Salad kitchens, caterers and canteens cut lettuce by the crate. With a knife it is slow, the pieces come out uneven and tired cooks cut themselves. They need a hand-operated lettuce cutter that stands on the counter and turns a whole cored head into even squares with one stroke of a handle. The pieces drop into a standard food pan.

One cook works it, with one hand free to load. It must be possible to secure it open for loading and cleaning, and shut for storage. It lives among water, salt and salad acids. It is washed by hand several times a day in hot water and mild detergent, never in a dishwasher. The surfaces that cut and push must come off for this without tools. Everything that touches food must suit food contact.

A firm head resists with about 400 N. Small heads are often laid up to 20 mm off centre. The cutter must also survive a full 200 N pull when something jams.

| Need | Target or limit |
|---|---|
| Yearly volume | 3,000 |
| Largest head | 160 mm across, 150 mm tall |
| Pieces | 20 to 30 mm square |
| Pull on the handle for a 400 N cut | at most 200 N |
| Stability | stays down under 200 N straight down on the handle |
| Counter space, with the handle's sweep | 360 mm wide, 520 mm deep |
| Height, handle raised | at most 800 mm (wall shelf) |
| Mass | at most 8 kg |
| Pan that slides in underneath | GN 1/2: 325 x 265 mm, 100 mm deep |
| Free height over the counter, for pan and heap | at least 150 mm |
| Stripping for washing | no tools, under 1 minute |
| Duty | 100 heads a day for 5 years |
| Factory cost | at most €120 |

The designer's answer:

**Getting 400 N out of one hand**

The head resists with 400 N and the hand may give 200 N, so pushing straight down is out. I need a ratio above 2, with something left for friction, over a stroke that clears a 150 mm head and still finishes below the cutting edges.

The simplest press is a plate hinged at the rear, like a waffle iron. To clear the cells, the plate needs fingers that reach down between the blades, here 26 mm below its underside. With the hinge 190 mm behind the centre and level with the blades, the plate leans by atan(150/190) = 38° when it meets the top of a 150 mm head. It then pushes forwards with 0.8 of the force that it pushes down, and the head tends to roll off the grid. The pusher must therefore run straight, so I put it on two upright rods, 254 mm apart, with the head between them.

The lever carries the pusher between its rear pivot and the grip. The rear pivot can't be fixed. As the lever swings through 79°, the horizontal distance from tail to block pin varies between 127 and 169 mm. A slot could take up those 42 mm, but it would rub and collect leaves. Two links from a lug on the frame do the same by rocking about 6° either way. They are 217 mm between centres and pull throughout the cut.

The tail pivot sits 164 mm behind the block pin and the grip 238 mm in front. With a vertical pull the ratio is 1 + 238/164 = 2.45 with the lever level, 2.2 where the fingers meet a 150 mm head, and 2.7 at the bottom, where the links' lean takes 5% off again. A jam at the bottom can thus put at most 200 × 2.7 = 540 N on the blades; I design for 550 N. The links then pull up about 345 N together.

**The grid**

Squares of 25.4 mm sit in the middle of the permitted range. Seven cells make an opening of 178 mm, which leaves 9 mm on each side of the largest head. That takes six blades each way.

Two sets at different levels would be simple, but each would have to carry the whole cut alone. I slot them together like an egg crate, with all edges level. The upper set is slotted from the back and the lower set from the edge, and they meet 13 mm above their backs. The bad case is a core bearing on two blades. If the two middle lower blades took all 550 N, each would see 275 × 179/4 = 12,300 N·mm on a section 0.61 mm thick and 13 mm deep, or 17.2 mm³. That is about 715 MPa. Hardened 420 stainless yields near 1,400 MPa, and it keeps an edge; 304 would do neither. Each slot ends in a 3 mm round hole to ease the stress there. My sum leaves out the peak that remains at the hole, and the upper blades, which are only 8 mm deep above their slots. The edges are scalloped, so points pierce the leaves first.

The blade ends stand in slits in a cast holder. Their backs lie on four steel retainers, which rest on a ledge in the frame. The cutting force goes blade, retainer, frame, and the retainer screws carry none of it. The ledge also covers those screws, so a loose one can't fall into the food.

**The pusher and its rods**

The block has 14 by 7 fingers. At the bottom their tips are 16 mm below the valleys of the edges and 2.3 mm above the blades' backs, so the last leaves are cut through and pushed nearly out; whether they all drop is to be tested. Rubber O-rings on the rods stop the sleeves there. The plate is then still 3.8 mm above the holder.

An off-centre head tilts the block. With the bearing zones in each sleeve 34 mm apart, 400 N at 20 mm would load each level with 400 × 20/34 = 235 N. At a friction coefficient of 0.15 that would cost 2 × 0.15 × 235 = 71 N, too much for one hand on a small head. So the zones stand 100 mm apart: each level sees 80 N, and the drag is 2 × 0.15 × 80 = 24 N. This takes sleeves 110 mm long, which their draft widens to 31 mm at the plate, on rods of 370 mm. The bushings are acetal, which runs on wet stainless and snaps out when worn. The rods are 12.7 mm 304.

**Standing over a pan**

The pan is 265 mm wide and the toes of the legs are 275 mm apart, which leaves 5 mm a side. The frame's underside is 171 mm above the counter. The legs crank outwards from the frame and reach 209 mm forward and back. With the lever level the grip is 238 mm forward, so 200 N tips with 200 × 0.029 = 5.8 N·m. The weight holds with about 72 N × 0.209 m = 15 N·m. Straight legs under the frame's bolts, at 88 mm, would let it fall over.

**Materials and making, at 3,000 a year**

The 8 kg limit rules out stainless for the large pieces: most of the weight is in them, and it would nearly triple. They are aluminium A356. The cost aim then decides the process. A billet for the frame alone measures 280 × 273 × 67 mm and weighs 13.8 kg, which at about €5 a kilo would eat more than half of the €120. Gravity die casting puts the metal where it is needed, and 3,000 a year pays for steel dies. It asks for 2° of draft or more, rounded corners and stock on the faces that are milled. Frame, holder, block, lever and legs are all made this way. Each leg casting serves two diagonal corners, so four legs need two dies.

Links and retainers are stamped from 304 strip, and clips from 301 spring strip in a progressive die. Blades are stamped, hardened and ground. Rods are turned and ground, bushings injection moulded, and the NBR feet compression moulded. Pins, screws, washers, O-rings and E-clips are bought.

**Coming apart without tools**

One ring pin joins lever and block. With it out, the block lifts off the rods, which have no top stop. Two spring clips hold the cartridge; each unhooks, rises on its rod and swings aside. Two studs line its blades up with the block's grooves and let it seat one way only. A second ring pin locks the lever to the links, either fully up or fully down, and parks in the lever during work.

**Order of assembly**

Studs and rods are pressed into the frame and the rods cross-pinned; then come legs and feet. The cartridge is built upside down: upper blades, lower blades across them, retainers, screws. It goes onto the studs, followed by clips and O-rings. The block, with its bushings in, slides onto the rods. The lever is pinned to it, and the links are pinned to lug and tail.

**Check against the brief**

- Volume: met; every process suits 3,000 a year.
- Head: met. The opening is 178 mm, with 196 mm between blade points and raised fingers.
- Pieces: met, at 25 mm.
- Pull: not shown yet. Before friction, a centred head takes about 155 N at the bottom and 184 N at first touch of the tallest head. With my guess at friction, but before the spring called for below, a small head, 125 mm tall and 20 mm off centre, takes this if it needs the full 400 N at first touch: 424/2.25 = 188 N. Bearing zones 34 mm apart would miss it, at 471/2.25 = 209 N. Where the force peaks is to be tested, and so is whether the last 12 N cover the spring and any friction above my guess. If they don't, the lever's ratio must rise.
- Stability: met for a pull straight down. It is weak against a forward pull: with the lever locked up the grip is 709 mm high, and 15/0.709 = 21 N forward is enough to tip it. Showing cooks to pull down isn't enough: all four legs must be held to the counter by catches that open by hand, as a push backwards tips it just as easily. Their strength has to be worked out for 200 N forward or backward at the raised grip, and they tie the cutter to one place.
- Counter space: met, 321 of 360 mm wide and 472 of 520 mm deep with the grip's sweep; the catches must keep within the limits.
- Height: met, 721 of 800 mm to the raised grip and 575 mm to the rod tips.
- Mass: about 7.3 kg by estimate, which leaves 0.7 kg for the spring, the guard and the catches; to be weighed with them.
- Pan: met. A pan 150 mm deep won't pass the cranked legs.
- Free height: met, 171 mm against 150 mm.
- Stripping: lock pin in, one pin out, two clips and no tools; the minute is to be timed.
- Securing open and shut: met, with the lock pin.
- Jam at 200 N: open. The lower blades reach about half their yield by calculation, without the peak at the holes. That peak and the upper blades must be worked out, and the blades made thicker if they fall short; the whole load path is to be tested.
- Duty: 150,000 strokes at 300 days a year, to be tested. Bushings, blades and feet can be replaced.
- Food contact and corrosion: to be tested. The castings are bare aluminium against stainless steel, which speeds their corrosion in salt water. If they don't stand up to salt and salad acid, they need a food-safe coating.
- Cost: not costed; the sum against €120 must be done before release. Castings, two leg dies, stamped strip and bought pins serve it.

There is no return spring, so the block falls if the cook lets go without the lock pin in, perhaps onto a hand above the blades. A spring between links and lever must hold up block and lever at every height; there the lock pin can hold it while the block is lifted off. What it lifts beyond their weight adds to the pull and has to be worked out against the 12 N left at the grip. No such spring holds the block once the ring pin is out, so a guard must keep that pin in unless the block is down. The model below still lacks this spring, the guard and the catches, and all must be in it before release.

One more weak spot stays open: the leg bolts' blind holes end only about 2 mm from the chute, so a depth limit must be worked out from the casting's tolerances and held in drilling.

design.py (build123d, millimetres) builds the pieces and their assembly, and ends with product, the parts list, where each made piece names the folder of its shop programs. Its other words: bodies: what moves as one, the first standing still; joins: how the copies of a body hold; joints: a tree, each at 0 in the pose drawn; holds_by: the pair that keeps a setting, or hand, or load; loose: taken away before the rest moves; flexible: thin and springy; stops: copies that meet at the end of a range; loops: pins that close a linkage; order: each copy with the way it comes from, and how far; show: about six seconds of the product at work; prop: only held or worked on; carries: the load of its use; yearly: how many are made in a year; spec: the ratings, loads, sizes and flows of such a product.

FILE: design.py
"""Lever lettuce cutter: a push block on two rods drives a head of lettuce through a grid of blades."""
from math import asin, cos, degrees, radians, sin, sqrt, tan

from build123d import *


CUT_N, HAND_N = 400, 200  # force to cut a head, and the most that a hand puts on the grip

# Castings
DRAFT, STOCK, EDGE_R, BLEND_R = 2, 1, 2, 1.5
SLOPE = tan(radians(DRAFT))

# Frame; heights from its top face
SEAT_Z = 210
FRAME, FRAME_H, FRAME_R = 226, 38, 5
LEDGE, LEDGE_R, LEDGE_H, FLARE_H = 179, 6, 4, 14  # a ledge round the chute carries the blade retainers and covers their screws
CHUTE, CHUTE_R = 200, 42  # its corners keep the leg bolts' threads out of the food
DECK = -0.5  # the cast top, just under the milled seat
NOSE_X, NOSE_H, RAMP_Z, BRACKET_W, GUSSET_GAP = 140, 10, -7.5, 29, 18
RIM_X = 97  # outside this step the underside is milled for the legs' shoulders
BOSS_D, BOSS_H = 25, 28  # faced level with the holder's top, so that it backs clip and bumper
LUG_W, LUG_H, LUG_END, LUG_RISE, LUG_Y, LUG_Z, LUG_FLAT = 17, 29, 160, 12, 147, -16, 130
PAD_X, PAD_Y, PAD_W, PAD_H, RUN_OUT_R = 111, 83.5, 40, 29.5, 10  # leg seats
BOLT_D, BOLT_L, BOLT_Y, BOLT_Z = 8, 25, 88, -23
BOLT_DEPTH, BOLT_CORE_D, BOLT_CORE_DEPTH = 15, 6.8, 17  # thread and tap drill, whose point stops short of the chute
EAR_STUD, STUD_HOLE = (98.5, -98.5), 6.5
KEY_STUD = (-78, 99)  # under the holder's wall, so that the cartridge seats one way only
STUD_D, STUD_L, STUD_DEPTH = 6, 16, 10
STUDS = [EAR_STUD, KEY_STUD]

# Rods, bumpers and bushings
ROD_X, ROD_L, ROD_D, ROD_TIP_R = 127, 370, 12.7, 3
SOCKET_D, SOCKET_Z, ROD_FOOT_R = ROD_D - 0.03, -5, 1  # each rod is pressed down onto the floor of its socket
VENT_D = 6  # lets the air out, and a drift in to change the rod
RODS = [(-ROD_X, 0), (ROD_X, 0)]
ROD_PIN_D, ROD_PIN_L, ROD_PIN_Z, ROD_PIN_HOLE = 4, 24, 13, 4.5  # tight in the boss, clear in the rod
BUMPER_BORE, BUMPER_CORD = 12, 3.5
BUSH_SEAT, BUSH_TIGHT, BUSH_BORE, BUSH_L, BUSH_LEAD = 16, 0.08, 13, 9, 15
BARB_D, BARB_Z, BARB_GROOVE_D, BARB_GROOVE_W, BARB_PLAY = 16.6, 7, 17, 3, 0.2  # a ring on each bushing snaps into its sleeve
FLANGE_D, FLANGE_T, FLANGE_SEAT = 18.5, 1.5, 19

# Legs; x from the seat face, y from the bolt, z from the floor
FOOT_X, FOOT_Y = 149, 209  # a GN 1/2 food pan, 265 wide and 100 deep, slides in between the legs
TOE = (FOOT_X - PAD_X, FOOT_Y - BOLT_Y)
LEG_DRAFT, LEG_TOP, LEG_PAD_T, LEG_HOLE, SPOTFACE_D = 4, 201, 10.5, 9, 19
LEG_SECTIONS = [  # z; x of back, web and rib; y of rib's back, rib's face and web's edge; radius of that edge
    (LEG_TOP + 1, -6, 11, 24, -24, -17, 15, 2),
    (171, -6, 11, 24, -24, -17, 15, 2),
    (164, -4, 11, 24, -24, -17, 23, 2),
    (159, 1, 13.5, 28, -21, -13, 28.5, 2),
    (139, 21, 32.5, 48, 1, 9, 50, 2),
    (132, 27, 36, 49, 9, 17, 57.5, 2),
    (72, 27, 36, 49, 75, 83, 121, 2),
    (64, 27.5, 37.5, 49, 84, 92, 129, 6),
    (45, 27.5, 40, 48.5, 105, 113, 129.5, 8),
    (40, 31.5, 40, 45, 113, 120, 127, 5),
]
TOE_D, TOE_Z, TOE_H, TOE_R, PEG_D, PEG_Z, PEG_TOP = 23, 39.5, 6.5, 4.5, 12, 12, 35
FOOT_D, FOOT_TOP_D, FOOT_H = 20, 15, 30
FOOT_BORE, PEG_BARB, PEG_BARB_Z = 10.8, 0.6, 18  # the foot stretches over a barb on the peg

# Blade cartridge; heights from the holder's underside
PITCH, CELLS = 25.4, 7
GRID = [(i - CELLS / 2) * PITCH for i in range(1, CELLS)]
HOLDER, HOLDER_H, HOLDER_R, OPENING, OPENING_R = 212, BOSS_H, 3, 178, 4
EAR_H, BEVEL_AT = 7, 131
SLIT_W = 1.6  # wide enough to rinse on both sides of a blade
SLIT_R, SLIT_AT, SLIT_Z = 62.5, 40.5, -14  # arcs left by the slitting saw
BLADE_T, BLADE_H, BLADE_SLOT, BLADE_PLAY, BLADE_END = 0.61, 21, 0.95, 0.25, 99
SCALLOP, SCALLOP_R, BEVEL = PITCH / 2, 9, 12
SCALLOP_Y = BLADE_H + sqrt(SCALLOP_R**2 - SCALLOP**2 / 4)
BLADE_LAP = 13  # the upper set bears on the lower at this height, so that all blades share the cut
RELIEF_R = 1.5  # each slot ends in a round hole against cracking
RETAINER_L, RETAINER_W, RETAINER_T, RETAINER_R, RETAINER_AT = 140, 12, 3.42, 2, 95.5
RECESS_H, RECESS_R, RECESS_PLAY = RETAINER_T, 6, 0.5  # the retainers lie flush and rest on the frame's ledge
RECESS, RECESS_W = 2 * RETAINER_AT + RETAINER_W + RECESS_PLAY, RETAINER_L + RECESS_PLAY
SCREW_D, SCREW_L, SCREW_HOLE, SCREW_DEPTH, COUNTERSINK = 3, 10, 3.4, 8.5, 6.7
SCREW_PITCH, SCREW_HEAD_D, SCREW_HEAD_H, SCREW_SLOT = 0.5, 5.5, 1.65, 0.8  # ISO 2009
SCREW_SUNK = (COUNTERSINK - SCREW_D) / 2 - SCREW_HEAD_H
SCREWS = [-2 * PITCH, 2 * PITCH]
SIDES = [0, 90, 180, 270]

# Hold-down clip; x from the rod, z from the holder's top
CLIP_T, CLIP_W, CLIP_TONGUE, CLIP_LEG_X, CLIP_LEG_H, CLIP_HOLE = 0.76, 26, 34, 14.5, 32, 13.2
CLIP_R = 4 * CLIP_T  # spring strip takes no tighter bend
TAB_W, TAB_L, TAB_ANGLE = 14, 11, 22
CATCH_L, CATCH_ANGLE, CLIP_PRELOAD = 5.5, 45, 3  # springs in under the bracket; the leg is bent further than it sits

# Push block; heights from the middle of the plate
PLATE, PLATE_T, PLATE_R, RIM_W, RIM_H = 182, 6, 4, 15, 1.5
FINGERS, FINGER_H, GROOVE_ROOT, GROOVE_W, CROSS_GROOVE_W = 172, 29, 5, 6.5, 4.5
BEAM_T, BEAM_H, ARCH_H = 14, 30, 3.5
SLEEVE_D, SLEEVE_H, SLEEVE_R, SLEEVE_CORE = 31, 108, 3, 14.5  # tall, so that an off-centre head drags little
SLEEVE_DROP = 2.5  # the sleeves reach lower, so that the plate clears the holder even on flattened bumpers
FORK_W, FORK_T, FORK_H, FORK_R, FORK_GAP, FORK_FLOOR, FORK_PIN = 39, 27, 63, 4, 16.5, 42, 53.5
POST_W, POST_T, POST_H = 50, 13, 46
BRIDGE_T, BRIDGE_H = 21, 61  # cast between the prongs to carry the riser, then milled down to the fork's floor
RIB_T, RIB = 8.5, [(82, 0), (18, 25), (16, 40)]

# Lever; x along the loop from the block pin
TILT, TOP_TILT = 35, 51.2  # as it stands, and with its tail against the block's rim
ARM_T, ARM_R, ARM_BEND_R, HUB_D, HUB_W = 14, 4, 8, 20, 16
HUB_RISE = 8  # the hub runs straight up into the arm so that it leaves the die
PARK = (-136, 54)  # where the lock pin is kept while cutting
TAIL = (-164, 40)  # pivot of the links
TAIL_HUB, TAIL_HUB_D = (-169, 29), 40  # holds that pivot and both lock holes
HUBS = [((0, 0), HUB_D, HUB_W), (TAIL_HUB, TAIL_HUB_D, LUG_W)]
ARM_BACK = [(176, 25), (-112, 71), (-147, 62), (-165, 59), (-184, 43), (-186, 22)]
ARM_BELLY = [(-146, 22), (-145, 42), (-122, 45), (-22, 20), (0, -15), (14, 9), (176, 7)]
GRIP_X, GRIP_Y, GRIP_D = 238, 15.5, 25
LOOP_W, LOOP_BACK_W, LOOP_SIDE, LOOP_L, LOOP_BAR, LOOP_R = 117, 112, 54, 67, 8, 4

# Links and pins
LINK_L, LINK_W, LINK_T, LINK_PLAY, LINK_HOLE = 217, 19, 3.04, 0.35, 8.2
LOCK_AT = 18  # at either stop a hole of the lever meets the links' holes, so far under the pivot, and takes the lock pin
PIN_D, PIN_HOLE, FORK_HOLE = 6.27, 6.6, 6.35
LINK_HOLES = [(0, LINK_HOLE), (LINK_L, LINK_HOLE), (LINK_L - LOCK_AT, PIN_HOLE)]
RING_PIN_L, RING_PIN_EYE, BALL_AT, BALL_D, BALL_OUT = 48, 3, 40.5, 2.5, 0.9
RING_PIN_X, LOCK_PIN_X, LOCK_PIN_FLOAT = 21.6, 24, [-14.7, 9.4]
RING_D, RING_SWING, WIRE_D, WIRE_HOLE = 23, 12, 1.6, 2.6
PIVOT_HOLE, CLEVIS_D, CLEVIS_L, CLEVIS_GRIP, CLEVIS_HEAD_D, CLEVIS_HEAD_H = 8, 7.95, 28.5, 25.5, 12, 2
CIRCLIP_D, CIRCLIP_OUTSIDE, CIRCLIP_MOUTH, CIRCLIP_T = 6, 12, 5, 0.7
WASHER_BORE, WASHER_D, WASHER_T = 8.4, 16, 1.6
GROOVE_SWELL = 0.08  # a grooved pin's three ridges stand 0.25 over its size; drawn as an even swell

# Head of lettuce
LETTUCE_D, LETTUCE_H, LETTUCE_Y, LETTUCE_AWAY, ON_LETTUCE = 146, 125, -20, 270, 10

ON_BASE, HANGING = (Align.CENTER, Align.CENTER, Align.MIN), (Align.CENTER, Align.CENTER, Align.MAX)


def linkage(tilt):
    """Lean of the links and height of the block pin at this tilt of the lever."""
    tail = Vector(TAIL).rotate(Axis.Z, tilt)
    lean = asin((-tail.X - LUG_Y) / LINK_L)
    return degrees(lean), SEAT_Z + LUG_Z + LINK_L * cos(lean) - tail.Y


LEAN, PIN_Z = linkage(TILT)
LEVER_AT = Pos(Z=PIN_Z) * Rot(X=-TILT) * Location(Plane((0, 0, 0), (0, -1, 0), (-1, 0, 0)))
PARKED = (LEVER_AT * Pos(PARK)).position
BLOCK_Z = PIN_Z - FORK_PIN
CLIP_Z = SEAT_Z + HOLDER_H
STROKE = BLOCK_Z - SLEEVE_DROP - (CLIP_Z + CLIP_T + BUMPER_CORD)
DOWN_TILT = min((t / 100 for t in range(-4000, 0)), key=lambda t: abs(linkage(t)[1] - PIN_Z + STROKE))
UP, DOWN = TILT - TOP_TILT, TILT - DOWN_TILT
ROCK = [LEAN - max(linkage(tilt)[0] for tilt in range(TILT)), LEAN - linkage(DOWN_TILT)[0]]
LOCK, SHUT = [Vector(TAIL) + Vector(0, -LOCK_AT).rotate(Axis.Z, linkage(tilt)[0] - tilt) for tilt in (TOP_TILT, DOWN_TILT)]
SLEEVE_ENDS = [Pos(Z=-SLEEVE_DROP), Pos(Z=SLEEVE_H) * Rot(X=180)]


def top(part):
    return part.edges().group_by(Axis.Z)[-1]


def bottom(part):
    return part.edges().group_by(Axis.Z)[0]


def creases(part):
    """The edges at which two faces meet at an angle."""
    sides = {}
    for face in part.faces():
        for edge in face.edges():
            sides.setdefault(edge, []).append(face.normal_at(edge @ 0.5))
    return ShapeList(edge for edge, normals in sides.items() if normals[0].get_angle(normals[-1]) > 20)


def frame_casting():
    with BuildPart() as frame:
        with BuildSketch(Plane.XY.offset(DECK)) as plan:
            Rectangle(FRAME, FRAME)
            Rectangle(2 * NOSE_X, BRACKET_W)
            Rectangle(LUG_W + 4 * STOCK, LUG_END + 2 * STOCK, align=(Align.CENTER, Align.MIN))
            fillet(plan.vertices(), FRAME_R)
        extrude(amount=-FRAME_H - DECK - STOCK, taper=DRAFT)
        fillet(top(frame), EDGE_R)
        fillet(bottom(frame), EDGE_R + STOCK)
        for side in (-1, 1):  # sloping undersides of the brackets and the lug
            split(bisect_by=Plane((side * NOSE_X, 0, RAMP_Z), z_dir=(-side, 0, 1)))
        split(bisect_by=Plane((0, FRAME / 2, -FRAME_H)).rotated((LUG_RISE, 0, 0)))
        with BuildPart(mode=Mode.SUBTRACT) as pockets:
            with BuildSketch(Plane.XY.offset(-FRAME_H)), GridLocations(FRAME + 2 * BRACKET_W, 0, 2, 1):
                RectangleRounded(2 * BRACKET_W, GUSSET_GAP, FRAME_R)
            extrude(amount=FRAME_H - NOSE_H, taper=DRAFT)
            fillet(top(pockets), BLEND_R)
        with BuildSketch(Plane.XY.offset(DECK)):
            RectangleRounded(HOLDER, HOLDER, HOLDER_R)
        extrude(amount=STOCK - DECK, taper=DRAFT)
        with BuildSketch(Plane.XY.offset(DECK - EDGE_R)), Locations(*RODS):
            Circle(BOSS_D / 2)
        extrude(amount=BOSS_H + STOCK - DECK + EDGE_R, taper=DRAFT)
        fillet(top(frame), BLEND_R)
        for z, width, r in ((STOCK, LEDGE, LEDGE_R), (-LEDGE_H, LEDGE, LEDGE_R), (-LEDGE_H - FLARE_H, CHUTE, CHUTE_R), (-FRAME_H - STOCK, CHUTE, CHUTE_R)):
            with BuildSketch(Plane.XY.offset(z)):
                RectangleRounded(width - 2 * SLOPE * z, width - 2 * SLOPE * z, r - SLOPE * z)
        loft(ruled=True, mode=Mode.SUBTRACT)
    return frame.part


def make_frame():
    casting = frame_casting()
    with BuildPart() as frame:
        add(casting)
        Box(FRAME, FRAME, 2 * STOCK, align=ON_BASE, mode=Mode.SUBTRACT)
        split(bisect_by=Plane.XY.offset(BOSS_H), keep=Keep.BOTTOM)
        with Locations((0, 0, -FRAME_H)), PolarLocations(RIM_X, 2):
            Box(NOSE_X - RIM_X, FRAME, 2 * STOCK, align=(Align.MIN, Align.CENTER, Align.MAX), mode=Mode.SUBTRACT)
        split(bisect_by=Plane.XZ.offset(-LUG_END))
        with BuildSketch(Plane.XY.offset(-FRAME_H)), GridLocations(2 * (PAD_X + RUN_OUT_R), 2 * PAD_Y, 2, 2):
            SlotCenterToCenter(PAD_W, 2 * RUN_OUT_R, rotation=90)
        extrude(amount=PAD_H, mode=Mode.SUBTRACT)
        with BuildSketch(), Locations((0, LUG_END)), GridLocations(LUG_W + 2 * RUN_OUT_R, 0, 2, 1):
            SlotCenterToCenter(2 * (LUG_END - LUG_FLAT), 2 * RUN_OUT_R, rotation=90)
        extrude(amount=-LUG_H, mode=Mode.SUBTRACT)
        with Locations((0, 0, BOSS_H)), Locations(*RODS):
            CounterBoreHole(VENT_D / 2, SOCKET_D / 2, BOSS_H - SOCKET_Z)
        with Locations(*STUDS):
            Hole(STUD_D / 2, STUD_DEPTH + 1)
        for y, z, d in ((0, ROD_PIN_Z, ROD_PIN_D), (LUG_Y, LUG_Z, PIVOT_HOLE)):
            with Locations(Plane.YZ * Pos(y, z)):
                Hole(d / 2, FRAME)
        with PolarLocations(PAD_X, 2), Locations(Plane.YZ * Pos(0, BOLT_Z)), GridLocations(2 * BOLT_Y, 0, 2, 1):
            CounterBoreHole(BOLT_CORE_D / 2, BOLT_D / 2, BOLT_DEPTH, BOLT_CORE_DEPTH)
    return frame.part


def leg_casting():
    slope = tan(radians(LEG_DRAFT))
    shoulder, pad, peg = SEAT_Z - FRAME_H + STOCK, LEG_PAD_T, PEG_D / 2
    with BuildPart() as leg:
        for z, back, web, rib, y0, y1, y2, nose in LEG_SECTIONS:
            parting = web - EDGE_R
            with BuildSketch(Plane.XY.offset(z)) as section:
                Polygon((back, y0 + slope * (parting - back)), (parting, y0), (rib, y0 + slope * (rib - parting)),
                        (rib, y1 - slope * (rib - web)), (web, y1), (web, y2), (back, y2 - slope * (web - back)), align=None)
                corners = section.vertices().group_by(Axis.X)
                heel, edge = corners[0].sort_by(Axis.Y)
                fillet([heel, *corners[2], *corners[3]], EDGE_R)
                fillet(section.vertices().sort_by_distance(edge)[0], nose)
        loft(ruled=True)
        with BuildSketch(Plane.XZ) as head:  # shoulder, pad and the rib's sloping end
            Polygon((-pad, shoulder - SLOPE * pad), (-STOCK, shoulder), (-STOCK, LEG_TOP - SLOPE * pad), (pad, LEG_TOP),
                    (3 * pad, LEG_TOP - 2 * pad), (3 * pad, SEAT_Z), (-pad, SEAT_Z), align=None)
            fillet(head.vertices().sort_by_distance((-STOCK, shoulder))[0], BLEND_R)
        extrude(amount=PAD_W, both=True, mode=Mode.SUBTRACT)
        with BuildSketch(Plane(TOE, (1, 0, 0), (0, -1, 0))) as toe:
            Polygon((0, PEG_Z), (peg - PEG_BARB, PEG_Z), (peg + PEG_BARB, PEG_BARB_Z), (peg, PEG_BARB_Z + PEG_BARB / 2), (peg, PEG_TOP),
                    (TOE_D / 2, TOE_Z), (TOE_D / 2, TOE_Z + TOE_H), (0, TOE_Z + 2 * TOE_H), align=None)
            fillet(toe.vertices().sort_by(Axis.Y)[-4:-1], TOE_R)
        revolve(axis=Axis(TOE, (0, 0, 1)))
    return leg.part


def make_leg():
    casting = leg_casting()
    with BuildPart() as leg:
        add(casting)
        with Locations((0, 0, SEAT_Z - FRAME_H)):
            Box(PAD_W, 2 * PAD_W, FRAME_H, align=(Align.MAX, Align.CENTER, Align.MIN), mode=Mode.SUBTRACT)
        with Locations(Plane.YZ.offset(LEG_PAD_T) * Pos(0, SEAT_Z + BOLT_Z)):
            Cylinder(SPOTFACE_D / 2, 2 * STOCK, align=ON_BASE, mode=Mode.SUBTRACT)
            Hole(LEG_HOLE / 2)
    return leg.part


def make_opposite_leg():
    return mirror(make_leg(), Plane.XZ)


def make_foot():
    r = FOOT_D / 2
    with BuildPart() as foot:
        with BuildSketch(Plane.XZ):
            with BuildLine():
                ball = CenterArc((0, r), r, -90, 97)
                Polyline(ball @ 1, (FOOT_TOP_D / 2, FOOT_H), (FOOT_BORE / 2, FOOT_H), (FOOT_BORE / 2, PEG_Z), (0, PEG_Z), (0, 0))
            make_face()
        revolve()
        fillet(top(foot), 0.6)
    return foot.part


def make_rod():
    with BuildPart() as rod:
        with BuildSketch():
            Circle(ROD_D / 2)
        extrude(amount=ROD_L)
        fillet(top(rod), ROD_TIP_R)
        fillet(bottom(rod), ROD_FOOT_R)
        with Locations(Plane.YZ * Pos(0, ROD_PIN_Z - SOCKET_Z)):
            Hole(ROD_PIN_HOLE / 2)
    return rod.part


def holder_casting():
    with BuildPart() as corner:
        with BuildSketch(Plane.XZ) as step:
            Polygon((BEVEL_AT, EAR_H), (HOLDER, EAR_H), (HOLDER, EAR_H + HOLDER_H), (BEVEL_AT - SLOPE * HOLDER_H, EAR_H + HOLDER_H), align=None)
            fillet(step.vertices().sort_by_distance((BEVEL_AT, EAR_H))[0], 3)
        extrude(amount=HOLDER_H, both=True)
    with BuildPart() as holder:
        with BuildSketch(Plane.XY.offset(-STOCK)):
            RectangleRounded(HOLDER, HOLDER, HOLDER_R)
        extrude(amount=HOLDER_H + STOCK, taper=DRAFT)
        with PolarLocations(0, 4, 45):
            add(corner, mode=Mode.SUBTRACT)
        fillet(holder.edges(Select.LAST).filter_by_position(Axis.Z, EAR_H - 0.1, HOLDER_H + 1), BLEND_R)
        with BuildSketch(Plane.XY.offset(HOLDER_H)):
            mouth = OPENING + 2 * SLOPE * (HOLDER_H - RECESS_H)
            RectangleRounded(mouth, mouth, OPENING_R)
        extrude(amount=-HOLDER_H - STOCK, taper=DRAFT, mode=Mode.SUBTRACT)
        fillet(holder.edges(Select.LAST).group_by(Axis.Z)[-1], BLEND_R)
    return holder.part


def make_holder():
    casting = holder_casting()
    with BuildPart() as holder:
        add(casting)
        split(bisect_by=Plane.XY)
        with BuildSketch():
            RectangleRounded(RECESS, RECESS_W, RECESS_R)
            RectangleRounded(RECESS_W, RECESS, RECESS_R)
        extrude(amount=RECESS_H, mode=Mode.SUBTRACT)
        with PolarLocations(0, 4):
            with Locations(*[(x, SLIT_AT, SLIT_Z) for x in GRID]):
                Cylinder(SLIT_R, SLIT_W, rotation=(0, 90, 0), mode=Mode.SUBTRACT)
            with Locations(*[(x, RETAINER_AT, RECESS_H) for x in SCREWS]):
                Hole(SCREW_D / 2, SCREW_DEPTH)
        with Locations(*STUDS):
            Hole(STUD_HOLE / 2, EAR_H + 1)
    return holder.part


def blade_blank(slots):
    """The strip before its edge is formed; slots = -1 are cut from the back, 1 from the edge."""
    with BuildSketch() as blank:
        with Locations((0, SLIT_Z - RECESS_H)), GridLocations(2 * SLIT_AT, 0, 2, 1):
            Circle(SLIT_R - BLADE_PLAY)
        Rectangle(OPENING - 4 * BLADE_PLAY, 2 * BLADE_H)
        Rectangle(2 * BLADE_END, BLADE_H, align=(Align.CENTER, Align.MIN), mode=Mode.INTERSECT)
        with Locations(*[(x, BLADE_LAP + slots * sqrt(RELIEF_R**2 - BLADE_T**2 / 4)) for x in GRID]):
            Circle(RELIEF_R, mode=Mode.SUBTRACT)
            with Locations((0, slots * BLADE_H / 2)):
                Rectangle(BLADE_SLOT, BLADE_H, mode=Mode.SUBTRACT)
    return blank.sketch


def make_blade(slots):
    """A scalloped edge, bevelled on both sides."""
    blank = blade_blank(slots)
    flare = BLADE_T / tan(radians(BEVEL))
    with BuildPart() as scallop:
        with BuildSketch(Plane.YZ):
            Polygon((0, -BLADE_T), (SCALLOP_R + flare, -BLADE_T), (SCALLOP_R, 0), (SCALLOP_R + flare, BLADE_T), (0, BLADE_T), align=None)
        revolve()
    with BuildPart() as blade:
        extrude(blank, amount=BLADE_T / 2, both=True)
        with Locations((0, SCALLOP_Y)), GridLocations(SCALLOP, 0, 2 * CELLS, 1):
            add(scallop, mode=Mode.SUBTRACT)
    return blade.part


def make_upper_blade():
    return make_blade(-1)


def make_lower_blade():
    return make_blade(1)

def make_retainer():
    with BuildPart() as retainer:
        with BuildSketch() as strip:
            Rectangle(RETAINER_L, RETAINER_W)
            fillet(strip.vertices().group_by(Axis.Y)[-1], RECESS_R)
            fillet(strip.vertices().group_by(Axis.Y)[0], RETAINER_R)
        extrude(amount=RETAINER_T)
        with Locations(*[Pos(X=x) * Rot(X=180) for x in SCREWS]):
            CounterSinkHole(SCREW_HOLE / 2, COUNTERSINK / 2, counter_sink_angle=90)
    return retainer.part

def clip_line():
    """Corners of the strip's middle line: tongue, leg, the catch that bears under the bracket's nose, and the lead-in tab."""
    knee = Vector(CLIP_LEG_X, -HOLDER_H + RAMP_Z + ROD_X + CLIP_LEG_X - NOSE_X - CLIP_T / sqrt(2))
    apex = knee + Vector(0, -CATCH_L).rotate(Axis.Z, -CATCH_ANGLE)
    return [Vector(-CLIP_TONGUE, CLIP_T / 2), Vector(CLIP_LEG_X, CLIP_T / 2), knee, apex, apex + Vector(0, -TAB_L).rotate(Axis.Z, TAB_ANGLE)]


def make_clip():
    with BuildPart() as clip:
        with BuildSketch(Plane.XZ):
            with BuildLine():
                FilletPolyline(*clip_line(), radius=CLIP_R + CLIP_T / 2)
            trace(line_width=CLIP_T)
        extrude(amount=CLIP_W / 2, both=True)
        with BuildSketch(Plane.YZ), Locations((0, -CLIP_LEG_H)), GridLocations(2 * TAB_W, 0, 2, 1):
            RectangleRounded(TAB_W, 2 * TAB_L, 1, align=(Align.CENTER, Align.MAX))
        extrude(amount=2 * CLIP_LEG_X, mode=Mode.SUBTRACT)
        across = lambda: clip.edges().filter_by(lambda e: abs(e.length - CLIP_T) < 0.001)
        fillet(across().sort_by(Axis.X)[:2], CLIP_W / 2 - 1)
        fillet(across().sort_by(Axis.Z)[:2], TAB_W / 2 - 1)
        Hole(CLIP_HOLE / 2)
    return clip.part


def block_casting():
    field, ear = PLATE_T / 2 - RIM_H, (FORK_W - FORK_GAP) / 2 + 3 * STOCK
    with BuildSketch() as prongs, GridLocations(FORK_W - ear, 0, 2, 1):
        RectangleRounded(ear, FORK_T, FORK_R)
    with BuildSketch() as post:
        RectangleRounded(POST_W, POST_T, FORK_R)
    with BuildSketch() as bridge:
        Rectangle(FORK_GAP + FORK_R, BRIDGE_T)
    with BuildSketch() as beam:
        Rectangle(2 * ROD_X, BEAM_T)
        add(prongs)
        fillet(beam.vertices().filter_by(lambda v: abs(v.X) < FORK_W and abs(v.Y) < BEAM_T / 2 + 0.1), BLEND_R)
    with BuildPart() as sleeve:
        for height in (SLEEVE_H, -SLEEVE_DROP - STOCK):
            with BuildSketch():
                Circle(SLEEVE_D / 2)
            extrude(amount=height, taper=DRAFT)
        fillet(top(sleeve), BLEND_R)
        fillet(bottom(sleeve), SLEEVE_R)
    with BuildPart() as rib:
        with BuildSketch(Plane.YZ):
            Polygon(*RIB, *[(-y, z) for y, z in reversed(RIB)], align=None)
        extrude(amount=RIB_T, both=True)
        with BuildSketch():
            Rectangle(RIB_T, PLATE)
        extrude(amount=FORK_FLOOR, taper=DRAFT, mode=Mode.INTERSECT)
        fillet(rib.edges().filter_by(Axis.X, reverse=True) - bottom(rib), BLEND_R)
        Box(FORK_W, PLATE - PLATE_T, field, align=ON_BASE)
        fillet(rib.edges(Select.NEW).group_by(Axis.Z)[-1], BLEND_R)
    with BuildPart() as fingers:
        with BuildSketch():
            Rectangle(FINGERS, FINGERS)
        extrude(amount=-FINGER_H, taper=DRAFT)
        for plane, pitch, count, width in ((Plane.XZ, PITCH / 2, 2 * CELLS - 1, GROOVE_W), (Plane.YZ, PITCH, CELLS - 1, CROSS_GROOVE_W)):
            with BuildSketch(plane) as grooves:
                with Locations((0, -GROOVE_ROOT)), GridLocations(pitch, 0, count, 1):
                    Trapezoid(width + 2 * SLOPE * FINGER_H, FINGER_H, 90 - DRAFT, align=(Align.CENTER, Align.MAX))
                fillet(grooves.vertices().group_by(Axis.Y)[-1], 0.45 * width)
            extrude(amount=PLATE, both=True, mode=Mode.SUBTRACT)
    with BuildPart() as rim:
        with BuildSketch():
            RectangleRounded(PLATE, PLATE, PLATE_R)
        extrude(amount=PLATE_T / 2, both=True, taper=DRAFT)
        fillet(top(rim) + bottom(rim), BLEND_R)
        with BuildSketch(Plane.XY.offset(PLATE_T / 2)):
            RectangleRounded(PLATE - 2 * RIM_W, PLATE - RIM_W, PLATE_R)
        extrude(amount=-RIM_H, taper=30, mode=Mode.SUBTRACT)
    with BuildPart() as block:
        Box(2 * (ROD_X + SLEEVE_D), PLATE - PLATE_T, field, align=ON_BASE)
        extrude(beam.sketch, amount=BEAM_H, taper=DRAFT)
        fillet(block.edges(Select.NEW) + top(block), BLEND_R)
        for plan, height in ((post, POST_H), (bridge, BRIDGE_H), (prongs, FORK_H)):
            extrude(plan.sketch, amount=height, taper=DRAFT)
            fillet(top(block), BLEND_R)
        with GridLocations(PLATE - PLATE_T + ROD_X, 0, 2, 1):  # the beam arches over the clips
            Box(ROD_X, PLATE, 2 * ARCH_H, mode=Mode.SUBTRACT)
        with BuildSketch():
            Rectangle(PLATE - 0.5, BEAM_T)
        extrude(amount=ARCH_H, taper=DRAFT)
        with PolarLocations(ROD_X, 2):
            add(sleeve)
        fillet(block.edges(Select.NEW).filter_by_position(Axis.Z, ARCH_H + 1, SLEEVE_H), BLEND_R)
        add([rim.part, rib.part])
        for z, depth in ((SLEEVE_H, -SLEEVE_H / 2), (-SLEEVE_DROP - STOCK, SLEEVE_H / 2 + SLEEVE_DROP + STOCK)):  # cored from both ends
            with BuildSketch(Plane.XY.offset(z)), Locations(*RODS):
                Circle(SLEEVE_CORE / 2)
            extrude(amount=depth, taper=DRAFT, mode=Mode.SUBTRACT)
        add(fingers)
    return block.part


def make_block():
    casting = block_casting()
    with BuildPart() as block:
        add(casting)
        with Locations(*RODS), Locations(*SLEEVE_ENDS), Locations(Rot(X=180)):
            Cylinder(SLEEVE_D / 2 + 1, 2 * STOCK, align=ON_BASE, mode=Mode.SUBTRACT)
            CounterBoreHole(BUSH_SEAT / 2, FLANGE_SEAT / 2, FLANGE_T, SLEEVE_H)
            with Locations((0, 0, BARB_PLAY - BARB_Z)):
                Cylinder(BARB_GROOVE_D / 2, BARB_GROOVE_W, align=HANGING, mode=Mode.SUBTRACT)
        with BuildSketch(Plane.XY.offset(FORK_FLOOR)):
            Rectangle(FORK_GAP, 2 * FORK_T)
        extrude(amount=FORK_H, mode=Mode.SUBTRACT)
        with Locations(Plane.YZ * Pos(0, FORK_PIN)):
            Hole(FORK_HOLE / 2, FORK_W)
    return block.part


def make_bushing():
    with BuildPart() as bushing:
        with BuildSketch():
            Circle((BUSH_SEAT + BUSH_TIGHT) / 2)
        extrude(amount=BARB_Z)
        with BuildSketch(Plane.XY.offset(BARB_Z)):
            Circle(BARB_D / 2)
        extrude(amount=BUSH_L - BARB_Z, taper=BUSH_LEAD)
        with BuildSketch():
            Circle(FLANGE_D / 2)
        extrude(amount=FLANGE_T)
        with Locations(Rot(X=180)):  # the lead-in runs through the flange, so the rod bears only where the sleeve backs it
            CounterSinkHole(BUSH_BORE / 2, BUSH_BORE / 2 + FLANGE_T * tan(radians(BUSH_LEAD)), counter_sink_angle=2 * BUSH_LEAD)
    return bushing.part


def lever_casting():
    r = GRIP_D / 2
    with BuildPart() as loop:
        with BuildSketch() as outline:
            with BuildLine():
                sides = Polyline((-LOOP_SIDE, -LOOP_BACK_W / 2), (r + 1, -LOOP_W / 2), (r + 1, LOOP_W / 2), (-LOOP_SIDE, LOOP_BACK_W / 2))
                ThreePointArc(sides @ 1, (-LOOP_L, 0), sides @ 0)
            make_face()
            fillet(outline.vertices().group_by(Axis.X)[0], LOOP_BAR + LOOP_R)
        extrude(amount=GRIP_D, taper=DRAFT)
        with BuildSketch(Plane.XZ), Locations((-LOOP_L, 0)):
            SlotCenterToCenter(2 * LOOP_L, GRIP_D)
        extrude(amount=LOOP_W, both=True, mode=Mode.INTERSECT)
        with BuildSketch(Plane.XY.offset(r)) as window:
            offset(outline.sketch, -LOOP_BAR)
            fillet(window.vertices().group_by(Axis.X)[-1], LOOP_R)
        extrude(amount=-r, taper=DRAFT, mode=Mode.SUBTRACT)
        mirror(about=Plane.XY)
        fillet(creases(loop), EDGE_R)
        Cylinder(r, LOOP_W - LOOP_BAR - EDGE_R, rotation=(90, 0, 180))
    with BuildPart() as hub:
        with BuildSketch(Plane.XZ.offset(-HUB_RISE)):
            Rectangle(HUB_D + 2 * SLOPE * HUB_RISE, HUB_W + 3 * STOCK)
        extrude(amount=HUB_RISE + HUB_D / 2, taper=DRAFT)
        fillet(hub.edges().filter_by(Axis.Z).group_by(Axis.Y)[0], HUB_D / 2 - 0.2)
    with BuildPart() as tail_hub:
        with BuildSketch(Plane.XZ):
            Rectangle(2 * TAIL_HUB_D, LUG_W + 3 * STOCK)
        extrude(amount=TAIL_HUB_D, both=True, taper=DRAFT)
        Cylinder(TAIL_HUB_D / 2, 2 * LUG_W, mode=Mode.INTERSECT)
    with BuildPart() as lever:
        with BuildSketch() as arm:
            Polygon(*ARM_BACK, *ARM_BELLY, align=None)
            fillet(arm.vertices(), ARM_BEND_R)
        extrude(amount=ARM_T, both=True)
        with BuildSketch(Plane((0, 0, 0), (0, 0, 1), Vector(ARM_BACK[1]) - ARM_BACK[0])):  # thinner toward its back
            Trapezoid(ARM_T + 2 * SLOPE * LOOP_L, 2 * LOOP_L, 90 - DRAFT)
        extrude(amount=GRIP_X, both=True, mode=Mode.INTERSECT)
        fillet(creases(lever), ARM_R)
        add(hub)
        with Locations(TAIL_HUB):
            add(tail_hub)
        with Locations(Pos(GRIP_X, GRIP_Y) * Rot(X=90)):
            add(loop)
        fillet(creases(lever).filter_by_position(Axis.X, HUB_D, GRIP_X - LOOP_SIDE), LOOP_R)
    return lever.part


def make_lever():
    casting = lever_casting()
    with BuildPart() as lever:
        add(casting)
        for at, d, width in HUBS:
            with Locations(at), Locations(Pos(Z=width / 2 + STOCK), Pos(Z=-width / 2 - STOCK)):
                Cylinder(d, 2 * STOCK, mode=Mode.SUBTRACT)
        with Locations((0, 0), PARK, LOCK, SHUT):
            Hole(PIN_HOLE / 2, HUB_D)
        with Locations(TAIL):
            Hole(PIVOT_HOLE / 2, HUB_D)
    return lever.part


def make_link():
    with BuildPart() as link:
        with BuildSketch():
            with Locations((0, LINK_L / 2)):
                SlotCenterToCenter(LINK_L, LINK_W, rotation=90)
            for y, d in LINK_HOLES:
                with Locations((0, y)):
                    Circle(d / 2, mode=Mode.SUBTRACT)
        extrude(amount=LINK_T / 2, both=True)
    return link.part


# Bought parts
def make_grooved_pin(d, length, grooved):
    with BuildPart() as pin:
        Cylinder(d / 2, length, align=ON_BASE)
        chamfer(top(pin) + bottom(pin), d / 10)
        with Locations((0, 0, grooved / 2)):
            Cone(d / 2, (d + GROOVE_SWELL) / 2, grooved - d / 2)
    return pin.part


def make_washer():
    with BuildPart() as washer:
        Cylinder(WASHER_D / 2, WASHER_T, align=ON_BASE)
        Hole(WASHER_BORE / 2)
    return washer.part


def make_bolt():
    with BuildPart() as bolt:
        with BuildSketch():
            RegularPolygon(6.5, 6, major_radius=False)
        extrude(amount=5.3)
        Cone(13, 6.4, 5.3, align=ON_BASE, mode=Mode.INTERSECT)
        Cylinder(BOLT_D / 2, BOLT_L, align=HANGING)
        chamfer(bottom(bolt), 0.6)
    return bolt.part


def make_screw():
    with BuildPart() as screw:
        Cone(SCREW_D / 2, SCREW_D / 2 + SCREW_HEAD_H, SCREW_HEAD_H, align=HANGING)
        Cylinder(SCREW_HEAD_D / 2, SCREW_HEAD_H, align=HANGING, mode=Mode.INTERSECT)
        Cylinder(SCREW_D / 2, SCREW_L, align=HANGING)
        chamfer(bottom(screw), 0.45)
        Box(SCREW_HEAD_D, SCREW_SLOT, SCREW_SLOT, align=HANGING, mode=Mode.SUBTRACT)
    return screw.part


def make_torus(d, cord):
    with BuildPart() as ring:
        Torus(d / 2, cord / 2)
    return ring.part


def make_ring_pin():
    """Quick-release pin: an eye for its ring at the origin, a sprung ball near the tip."""
    with BuildPart() as pin:
        with Locations((0, 0, RING_PIN_EYE)):
            Cylinder(PIN_D / 2, RING_PIN_L, align=HANGING)
        chamfer(top(pin) + bottom(pin), 0.8)
        with Locations((0, (PIN_D - BALL_D) / 2 + BALL_OUT, -BALL_AT)):
            Sphere(BALL_D / 2)
        with Locations(Plane.YZ):
            Hole(WIRE_HOLE / 2)
    return pin.part


def make_clevis_pin():
    with BuildPart() as pin:
        Cylinder(CLEVIS_HEAD_D / 2, CLEVIS_HEAD_H, align=HANGING)
        Cylinder(CLEVIS_D / 2, CLEVIS_L, align=ON_BASE)
        chamfer(top(pin) + bottom(pin), 0.6)
        with BuildSketch(Plane.XY.offset(CLEVIS_GRIP)):
            Circle(CLEVIS_D)
            Circle(CIRCLIP_D / 2, mode=Mode.SUBTRACT)
        extrude(amount=CIRCLIP_T + 0.05, mode=Mode.SUBTRACT)
    return pin.part


def make_circlip():
    with BuildPart() as clip:
        with BuildSketch():
            Circle(CIRCLIP_OUTSIDE / 2)
            Circle(CIRCLIP_D / 2, mode=Mode.SUBTRACT)
            Rectangle(CIRCLIP_OUTSIDE, CIRCLIP_MOUTH, align=(Align.MIN, Align.CENTER), mode=Mode.SUBTRACT)
        extrude(amount=CIRCLIP_T)
    return clip.part


def make_lettuce():
    r = LETTUCE_D / 2
    with BuildPart() as leaf:
        Sphere(r - 8, arc_size1=45, align=None)
    with BuildPart() as head:
        with Locations((0, 0, LETTUCE_H - r + 4)):
            Sphere(r - 4)
            for droop, start in ((52, 10), (104, 46)):
                with PolarLocations(0, 5, start), Locations(Rot(Y=droop) * Pos(1, 2, 8)):
                    add(leaf)
        split(bisect_by=Plane.XY)
    return head.part


if __name__ == "__main__":
    leg, opposite_leg, foot, rod, clip = make_leg(), make_opposite_leg(), make_foot(), make_rod(), make_clip()
    upper_blade, lower_blade, retainer, screw = make_upper_blade(), make_lower_blade(), make_retainer(), make_screw()
    bushing, link, bolt, washer = make_bushing(), make_link(), make_bolt(), make_washer()
    stud, rod_pin = make_grooved_pin(STUD_D, STUD_L, STUD_L / 2), make_grooved_pin(ROD_PIN_D, ROD_PIN_L, ROD_PIN_L)
    bumper, ring = make_torus(BUMPER_BORE + BUMPER_CORD, BUMPER_CORD), make_torus(RING_D, WIRE_D)
    clevis_pin, circlip, ring_pin = make_clevis_pin(), make_circlip(), make_ring_pin()

    seat = Pos(Z=SEAT_Z)
    grid = seat * Pos(Z=RECESS_H)
    corners = [Rot(Z=turn) * Pos(PAD_X, y) for y in (BOLT_Y, -BOLT_Y) for turn in (0, 180)]
    bolt_seats = [corner * Pos(LEG_PAD_T, 0, SEAT_Z + BOLT_Z) * Rot(Y=90) for corner in corners]
    links_at = seat * Pos(0, LUG_Y, LUG_Z) * Rot(X=-LEAN) * Location(Plane.YZ)
    link_x = LUG_W / 2 + LINK_PLAY + LINK_T / 2
    pivots = [links_at * Pos(0, y, -link_x - LINK_T / 2) for y in (0, LINK_L)]
    eyes = [Pos(at) * Location(Plane.YZ) for at in ((RING_PIN_X, 0, PIN_Z), PARKED + (LOCK_PIN_X, 0, 0))]

    assembly = Compound(children=[
        seat * make_frame(),  # Frame-1
        *[corner * leg for corner in corners[:2]],  # Leg
        *[corner * opposite_leg for corner in corners[2:]],  # Opposite leg
        *[Rot(Z=turn) * Pos(FOOT_X, y) * foot for y in (FOOT_Y, -FOOT_Y) for turn in (0, 180)],  # Foot
        *[place * washer for place in bolt_seats],  # Leg washer
        *[place * Pos(Z=WASHER_T) * bolt for place in bolt_seats],  # Leg bolt
        *[seat * Pos(x, y, SOCKET_Z) * rod for x, y in RODS],  # Guide rod
        *[seat * Rot(Z=turn) * Pos(ROD_X - ROD_PIN_L / 2, 0, ROD_PIN_Z) * Rot(Y=90) * rod_pin for turn in (180, 0)],  # Rod pin
        *[seat * Pos(x, y, -STUD_DEPTH) * stud for x, y in STUDS],  # Locating stud
        seat * make_holder(),  # Blade holder-1
        *[grid * Pos(Y=y) * Location(Plane.XZ) * upper_blade for y in GRID],  # Upper blade
        *[grid * Pos(X=x) * Location(Plane.YZ) * lower_blade for x in GRID],  # Lower blade
        *[seat * Rot(Z=turn) * Pos(Y=RETAINER_AT) * retainer for turn in SIDES],  # Retainer
        *[seat * Rot(Z=turn) * Pos(x, RETAINER_AT, SCREW_SUNK) * Rot(X=180) * screw for turn in SIDES for x in SCREWS],  # Retainer screw
        *[Rot(Z=turn) * Pos(ROD_X, 0, CLIP_Z) * clip for turn in (180, 0)],  # Hold-down clip
        *[Pos(x, y, CLIP_Z + CLIP_T + BUMPER_CORD / 2) * bumper for x, y in RODS],  # Bumper
        Pos(Z=BLOCK_Z) * make_block(),  # Push block-1
        *[Pos(x, y, BLOCK_Z) * end * bushing for end in SLEEVE_ENDS for x, y in RODS],  # Bushing
        LEVER_AT * make_lever(),  # Lever-1
        *[links_at * Pos(Z=x) * link for x in (-link_x, link_x)],  # Link
        *[place * clevis_pin for place in pivots],  # Pivot pin
        *[place * Pos(Z=2 * link_x + LINK_T) * washer for place in pivots],  # Pivot washer
        *[place * Pos(Z=CLEVIS_GRIP) * circlip for place in pivots],  # E-clip
        eyes[0] * ring_pin,  # Ring pin-1
        eyes[1] * ring_pin,  # Lock pin-1
        *[eye * Rot(X=-swing) * Pos(Y=-RING_D / 2 + 0.3) * ring for eye, swing in zip(eyes, (RING_SWING, 0))],  # Pull ring
        grid * Pos(0, LETTUCE_Y, BLADE_H) * make_lettuce(),  # Lettuce-1
    ])


def copies(name, count):
    return [f"{name}-{n + 1}" for n in range(count)]


CAST = {"material": "aluminium A356", "finish": "cast aluminium"}  # heat treated to T6 before machining
STAINLESS = {"material": "stainless steel 304", "finish": "stainless steel"}
BLADE = {"material": "stainless steel 420", "finish": "stainless steel"}
DETENT_PIN = {"bought": "ring-grip ball detent pin 1/4 inch, grip 1 1/2 inch", **STAINLESS}
product = {
    "name": "Lever lettuce cutter",
    "yearly": 3000,
    "pieces": {
        "Frame": {"folder": "frame", **CAST},
        "Leg": {"folder": "leg", **CAST},
        "Opposite leg": {"folder": "opposite_leg", **CAST},
        "Blade holder": {"folder": "holder", **CAST},
        "Push block": {"folder": "block", **CAST},
        "Lever": {"folder": "lever", **CAST},
        "Foot": {"folder": "foot", "material": "rubber NBR", "finish": "black rubber"},
        "Guide rod": {"folder": "rod", **STAINLESS},
        "Upper blade": {"folder": "upper_blade", **BLADE},
        "Lower blade": {"folder": "lower_blade", **BLADE},
        "Retainer": {"folder": "retainer", **STAINLESS},
        "Hold-down clip": {"folder": "clip", "material": "stainless spring steel 301", "finish": "stainless steel", "flexible": True},
        "Bushing": {"folder": "bushing", "material": "acetal (POM)", "finish": "light grey plastic"},
        "Link": {"folder": "link", **STAINLESS},
        "Leg bolt": {"bought": f"ISO4017 M{BOLT_D}x{BOLT_L}", **STAINLESS},  # bought with a nylon locking patch
        "Leg washer": {"bought": f"ISO7089 M{BOLT_D}", **STAINLESS},
        "Rod pin": {"bought": f"grooved pin {ROD_PIN_D} x {ROD_PIN_L}, ISO 8744", **STAINLESS},
        "Locating stud": {"bought": f"grooved pin {STUD_D} x {STUD_L}, ISO 8741", **STAINLESS},
        "Retainer screw": {"bought": f"slotted countersunk screw ISO 2009 M{SCREW_D}x{SCREW_L}", **STAINLESS,
                           "threads": [{"male": True, "d": SCREW_D, "pitch": SCREW_PITCH, "from": [0, 0, -SCREW_HEAD_H], "to": [0, 0, -SCREW_L]}]},
        "Bumper": {"bought": f"ORING {BUMPER_BORE}x{BUMPER_CORD}", "material": "rubber NBR", "finish": "black rubber"},
        "Pivot pin": {"bought": f"headed pin {PIVOT_HOLE} mm with E-clip groove, grip {CLEVIS_GRIP}", **STAINLESS},
        "Pivot washer": {"bought": f"ISO7089 M{PIVOT_HOLE}", **STAINLESS},
        "E-clip": {"bought": f"DIN6799 {CIRCLIP_D}", **STAINLESS},
        "Ring pin": DETENT_PIN,
        "Lock pin": DETENT_PIN,
        "Pull ring": DETENT_PIN,
        "Lettuce": {"bought": "head of lettuce", "material": "lettuce", "finish": "#a9cc72 plastic", "grams": 500, "prop": True},
    },
    "bodies": {
        "frame": ["Frame-1"],
        "block": ["Push block-1", *copies("Bushing", 4), "Ring pin-1", "Pull ring-1"],
        "lever": ["Lever-1"],
        "lock pin": ["Lock pin-1", "Pull ring-2"],
        "lettuce": ["Lettuce-1"],
        "links": [*copies("Link", 2), *copies("Pivot pin", 2), *copies("Pivot washer", 2), *copies("E-clip", 2)],
    },

    "joins": [
        *[[foot, leg, "press"] for foot, leg in zip(copies("Foot", 4), copies("Leg", 2) + copies("Opposite leg", 2))],
        *[[pin, "Frame-1", "press"] for pin in copies("Guide rod", 2) + copies("Rod pin", 2) + copies("Locating stud", 2)],
        *[[bushing, "Push block-1", "snap"] for bushing in copies("Bushing", 4)],
        *[[f"Bumper-{n}", f"Guide rod-{n}", "press"] for n in (1, 2)],
        *[[f"Hold-down clip-{n}", "Frame-1", "snap"] for n in (1, 2)],
        *[[f"E-clip-{n}", f"Pivot pin-{n}", "snap"] for n in (1, 2)],
        ["Ring pin-1", "Push block-1", "snap"],
        ["Pull ring-1", "Ring pin-1", "linked"],  # both rings swing freely in their eyes
        ["Pull ring-2", "Lock pin-1", "linked"],
    ],

    "joints": [
        # With the ring pin pulled the block lifts off; the clips are raised and swung aside, and the cartridge lifts out for washing
        {"name": "stroke", "type": "slide", "on": "frame", "moves": "block", "at": [0, 0, BLOCK_Z], "axis": [0, 0, 1]},
        {"name": "lever", "type": "hinge", "on": "block", "moves": "lever", "at": [0, 0, PIN_Z], "axis": [1, 0, 0],
         "range": [UP, DOWN], "holds_by": "posed"},  # it falls unless a hand or the lock pin holds it up
        {"name": "rock", "type": "hinge", "on": "frame", "moves": "links", "at": [0, LUG_Y, SEAT_Z + LUG_Z], "axis": [1, 0, 0], "range": ROCK},
        # The parked lock pin floats between its ring and its ball; a pull takes it out to lock the lever up or down
        {"name": "park", "type": "slide", "on": "lever", "moves": "lock pin", "at": list(PARKED), "axis": [1, 0, 0], "range": LOCK_PIN_FLOAT},
        {"name": "load", "type": "slide", "on": "frame", "moves": "lettuce", "at": [0, 0, CLIP_Z], "axis": [0.6, -0.8, 0.25], "range": [0, LETTUCE_AWAY], "loose": True},
    ],
    "loops": [{"between": ["links", "lever"], "axis": [1, 0, 0],
               "at": [0, LUG_Y + LINK_L * sin(radians(LEAN)), SEAT_Z + LUG_Z + LINK_L * cos(radians(LEAN))]}],
    "stops": [{"joint": "lever", "at": UP, "between": ["Lever-1", "Push block-1"]},
              {"joint": "lever", "at": DOWN, "between": ["Bushing-1", "Bumper-1"]},
              {"joint": "park", "at": LOCK_PIN_FLOAT[0], "between": ["Pull ring-2", "Lever-1"]},
              {"joint": "park", "at": LOCK_PIN_FLOAT[1], "between": ["Lock pin-1", "Lever-1"]}],
    "carries": [{"on": copies("Upper blade", 6) + copies("Lower blade", 6), "newtons": CUT_N}],
    "order": [
        {"put": ["Frame-1"]},
        {"put": copies("Locating stud", 2) + copies("Guide rod", 2), "from": [0, 0, 1], "travel": 40},  # the press fixture lines up the rods' cross holes
        {"put": ["Rod pin-1"], "from": [-1, 0, 0], "travel": 30},
        {"put": ["Rod pin-2"], "from": [1, 0, 0], "travel": 30},
        *[{"put": put, "from": [side, 0, 0], "travel": 40} for n, side in ((1, 1), (2, -1)) for put in (
            [f"Leg-{n}", f"Opposite leg-{n}"], [f"Leg washer-{n}", f"Leg washer-{n + 2}"], [f"Leg bolt-{n}", f"Leg bolt-{n + 2}"])],
        {"put": copies("Foot", 4), "from": [0, 0, -1], "travel": 25},
        {"group": "cartridge", "steps": [
            {"put": ["Blade holder-1"]},
            *[{"put": copies(name, count), "from": [0, 0, -1], "travel": 30}
              for name, count in (("Upper blade", 6), ("Lower blade", 6), ("Retainer", 4), ("Retainer screw", 4 * len(SCREWS)))]]},
        {"put": ["@cartridge"], "from": [0, 0, 1], "travel": ROD_L},
        {"put": copies("Hold-down clip", 2), "from": [0, 0, 1], "travel": ROD_L + 20},
        {"put": copies("Bumper", 2), "from": [0, 0, 1], "travel": ROD_L},
        {"group": "pusher", "steps": [
            {"put": ["Push block-1"]},
            {"put": ["Bushing-1", "Bushing-2"], "from": [0, 0, -1], "travel": 45},
            {"put": ["Bushing-3", "Bushing-4"], "from": [0, 0, 1], "travel": 45}]},
        {"put": ["@pusher"], "from": [0, 0, 1], "travel": 170},
        {"put": ["Lever-1"], "from": [0, 0, 1], "travel": 160},
        {"put": ["Ring pin-1", "Pull ring-1"], "from": [1, 0, 0], "travel": 50},
        {"put": ["Lock pin-1", "Pull ring-2"], "from": [1, 0, 0], "travel": 50},
        {"put": ["Link-1"], "from": [-1, 0, 0], "travel": 30},
        {"put": ["Link-2"], "from": [1, 0, 0], "travel": 30},
        {"put": copies("Pivot pin", 2), "from": [-1, 0, 0], "travel": 40},
        {"put": copies("Pivot washer", 2), "from": [1, 0, 0], "travel": 15},
        {"put": copies("E-clip", 2), "from": [0, -cos(radians(LEAN)), sin(radians(LEAN))], "travel": 20},
        {"put": ["Lettuce-1"], "path": [[0, 0, 10], [0, -200, 0]]},
    ],
    "show": [
        {"move": {"lever": UP, "load": LETTUCE_AWAY}, "seconds": 1},
        {"move": {"lever": DOWN}, "seconds": 1.5},
        {"move": {"lever": UP}, "seconds": 1.5},
        {"move": {"load": 0}, "seconds": 1},
        {"move": {"lever": ON_LETTUCE}, "seconds": 0.6},
        {"move": {"lever": 0}, "seconds": 0.4},
    ],
    "spec": {
        "size": [330, 457, None],
        "work": [{"drive": "lever", "by": "arm", "out": "stroke", "travel": 190, "newtons": CUT_N}],
        "loads": [{"joint": "lever", "newtons": HAND_N}],
    },
}
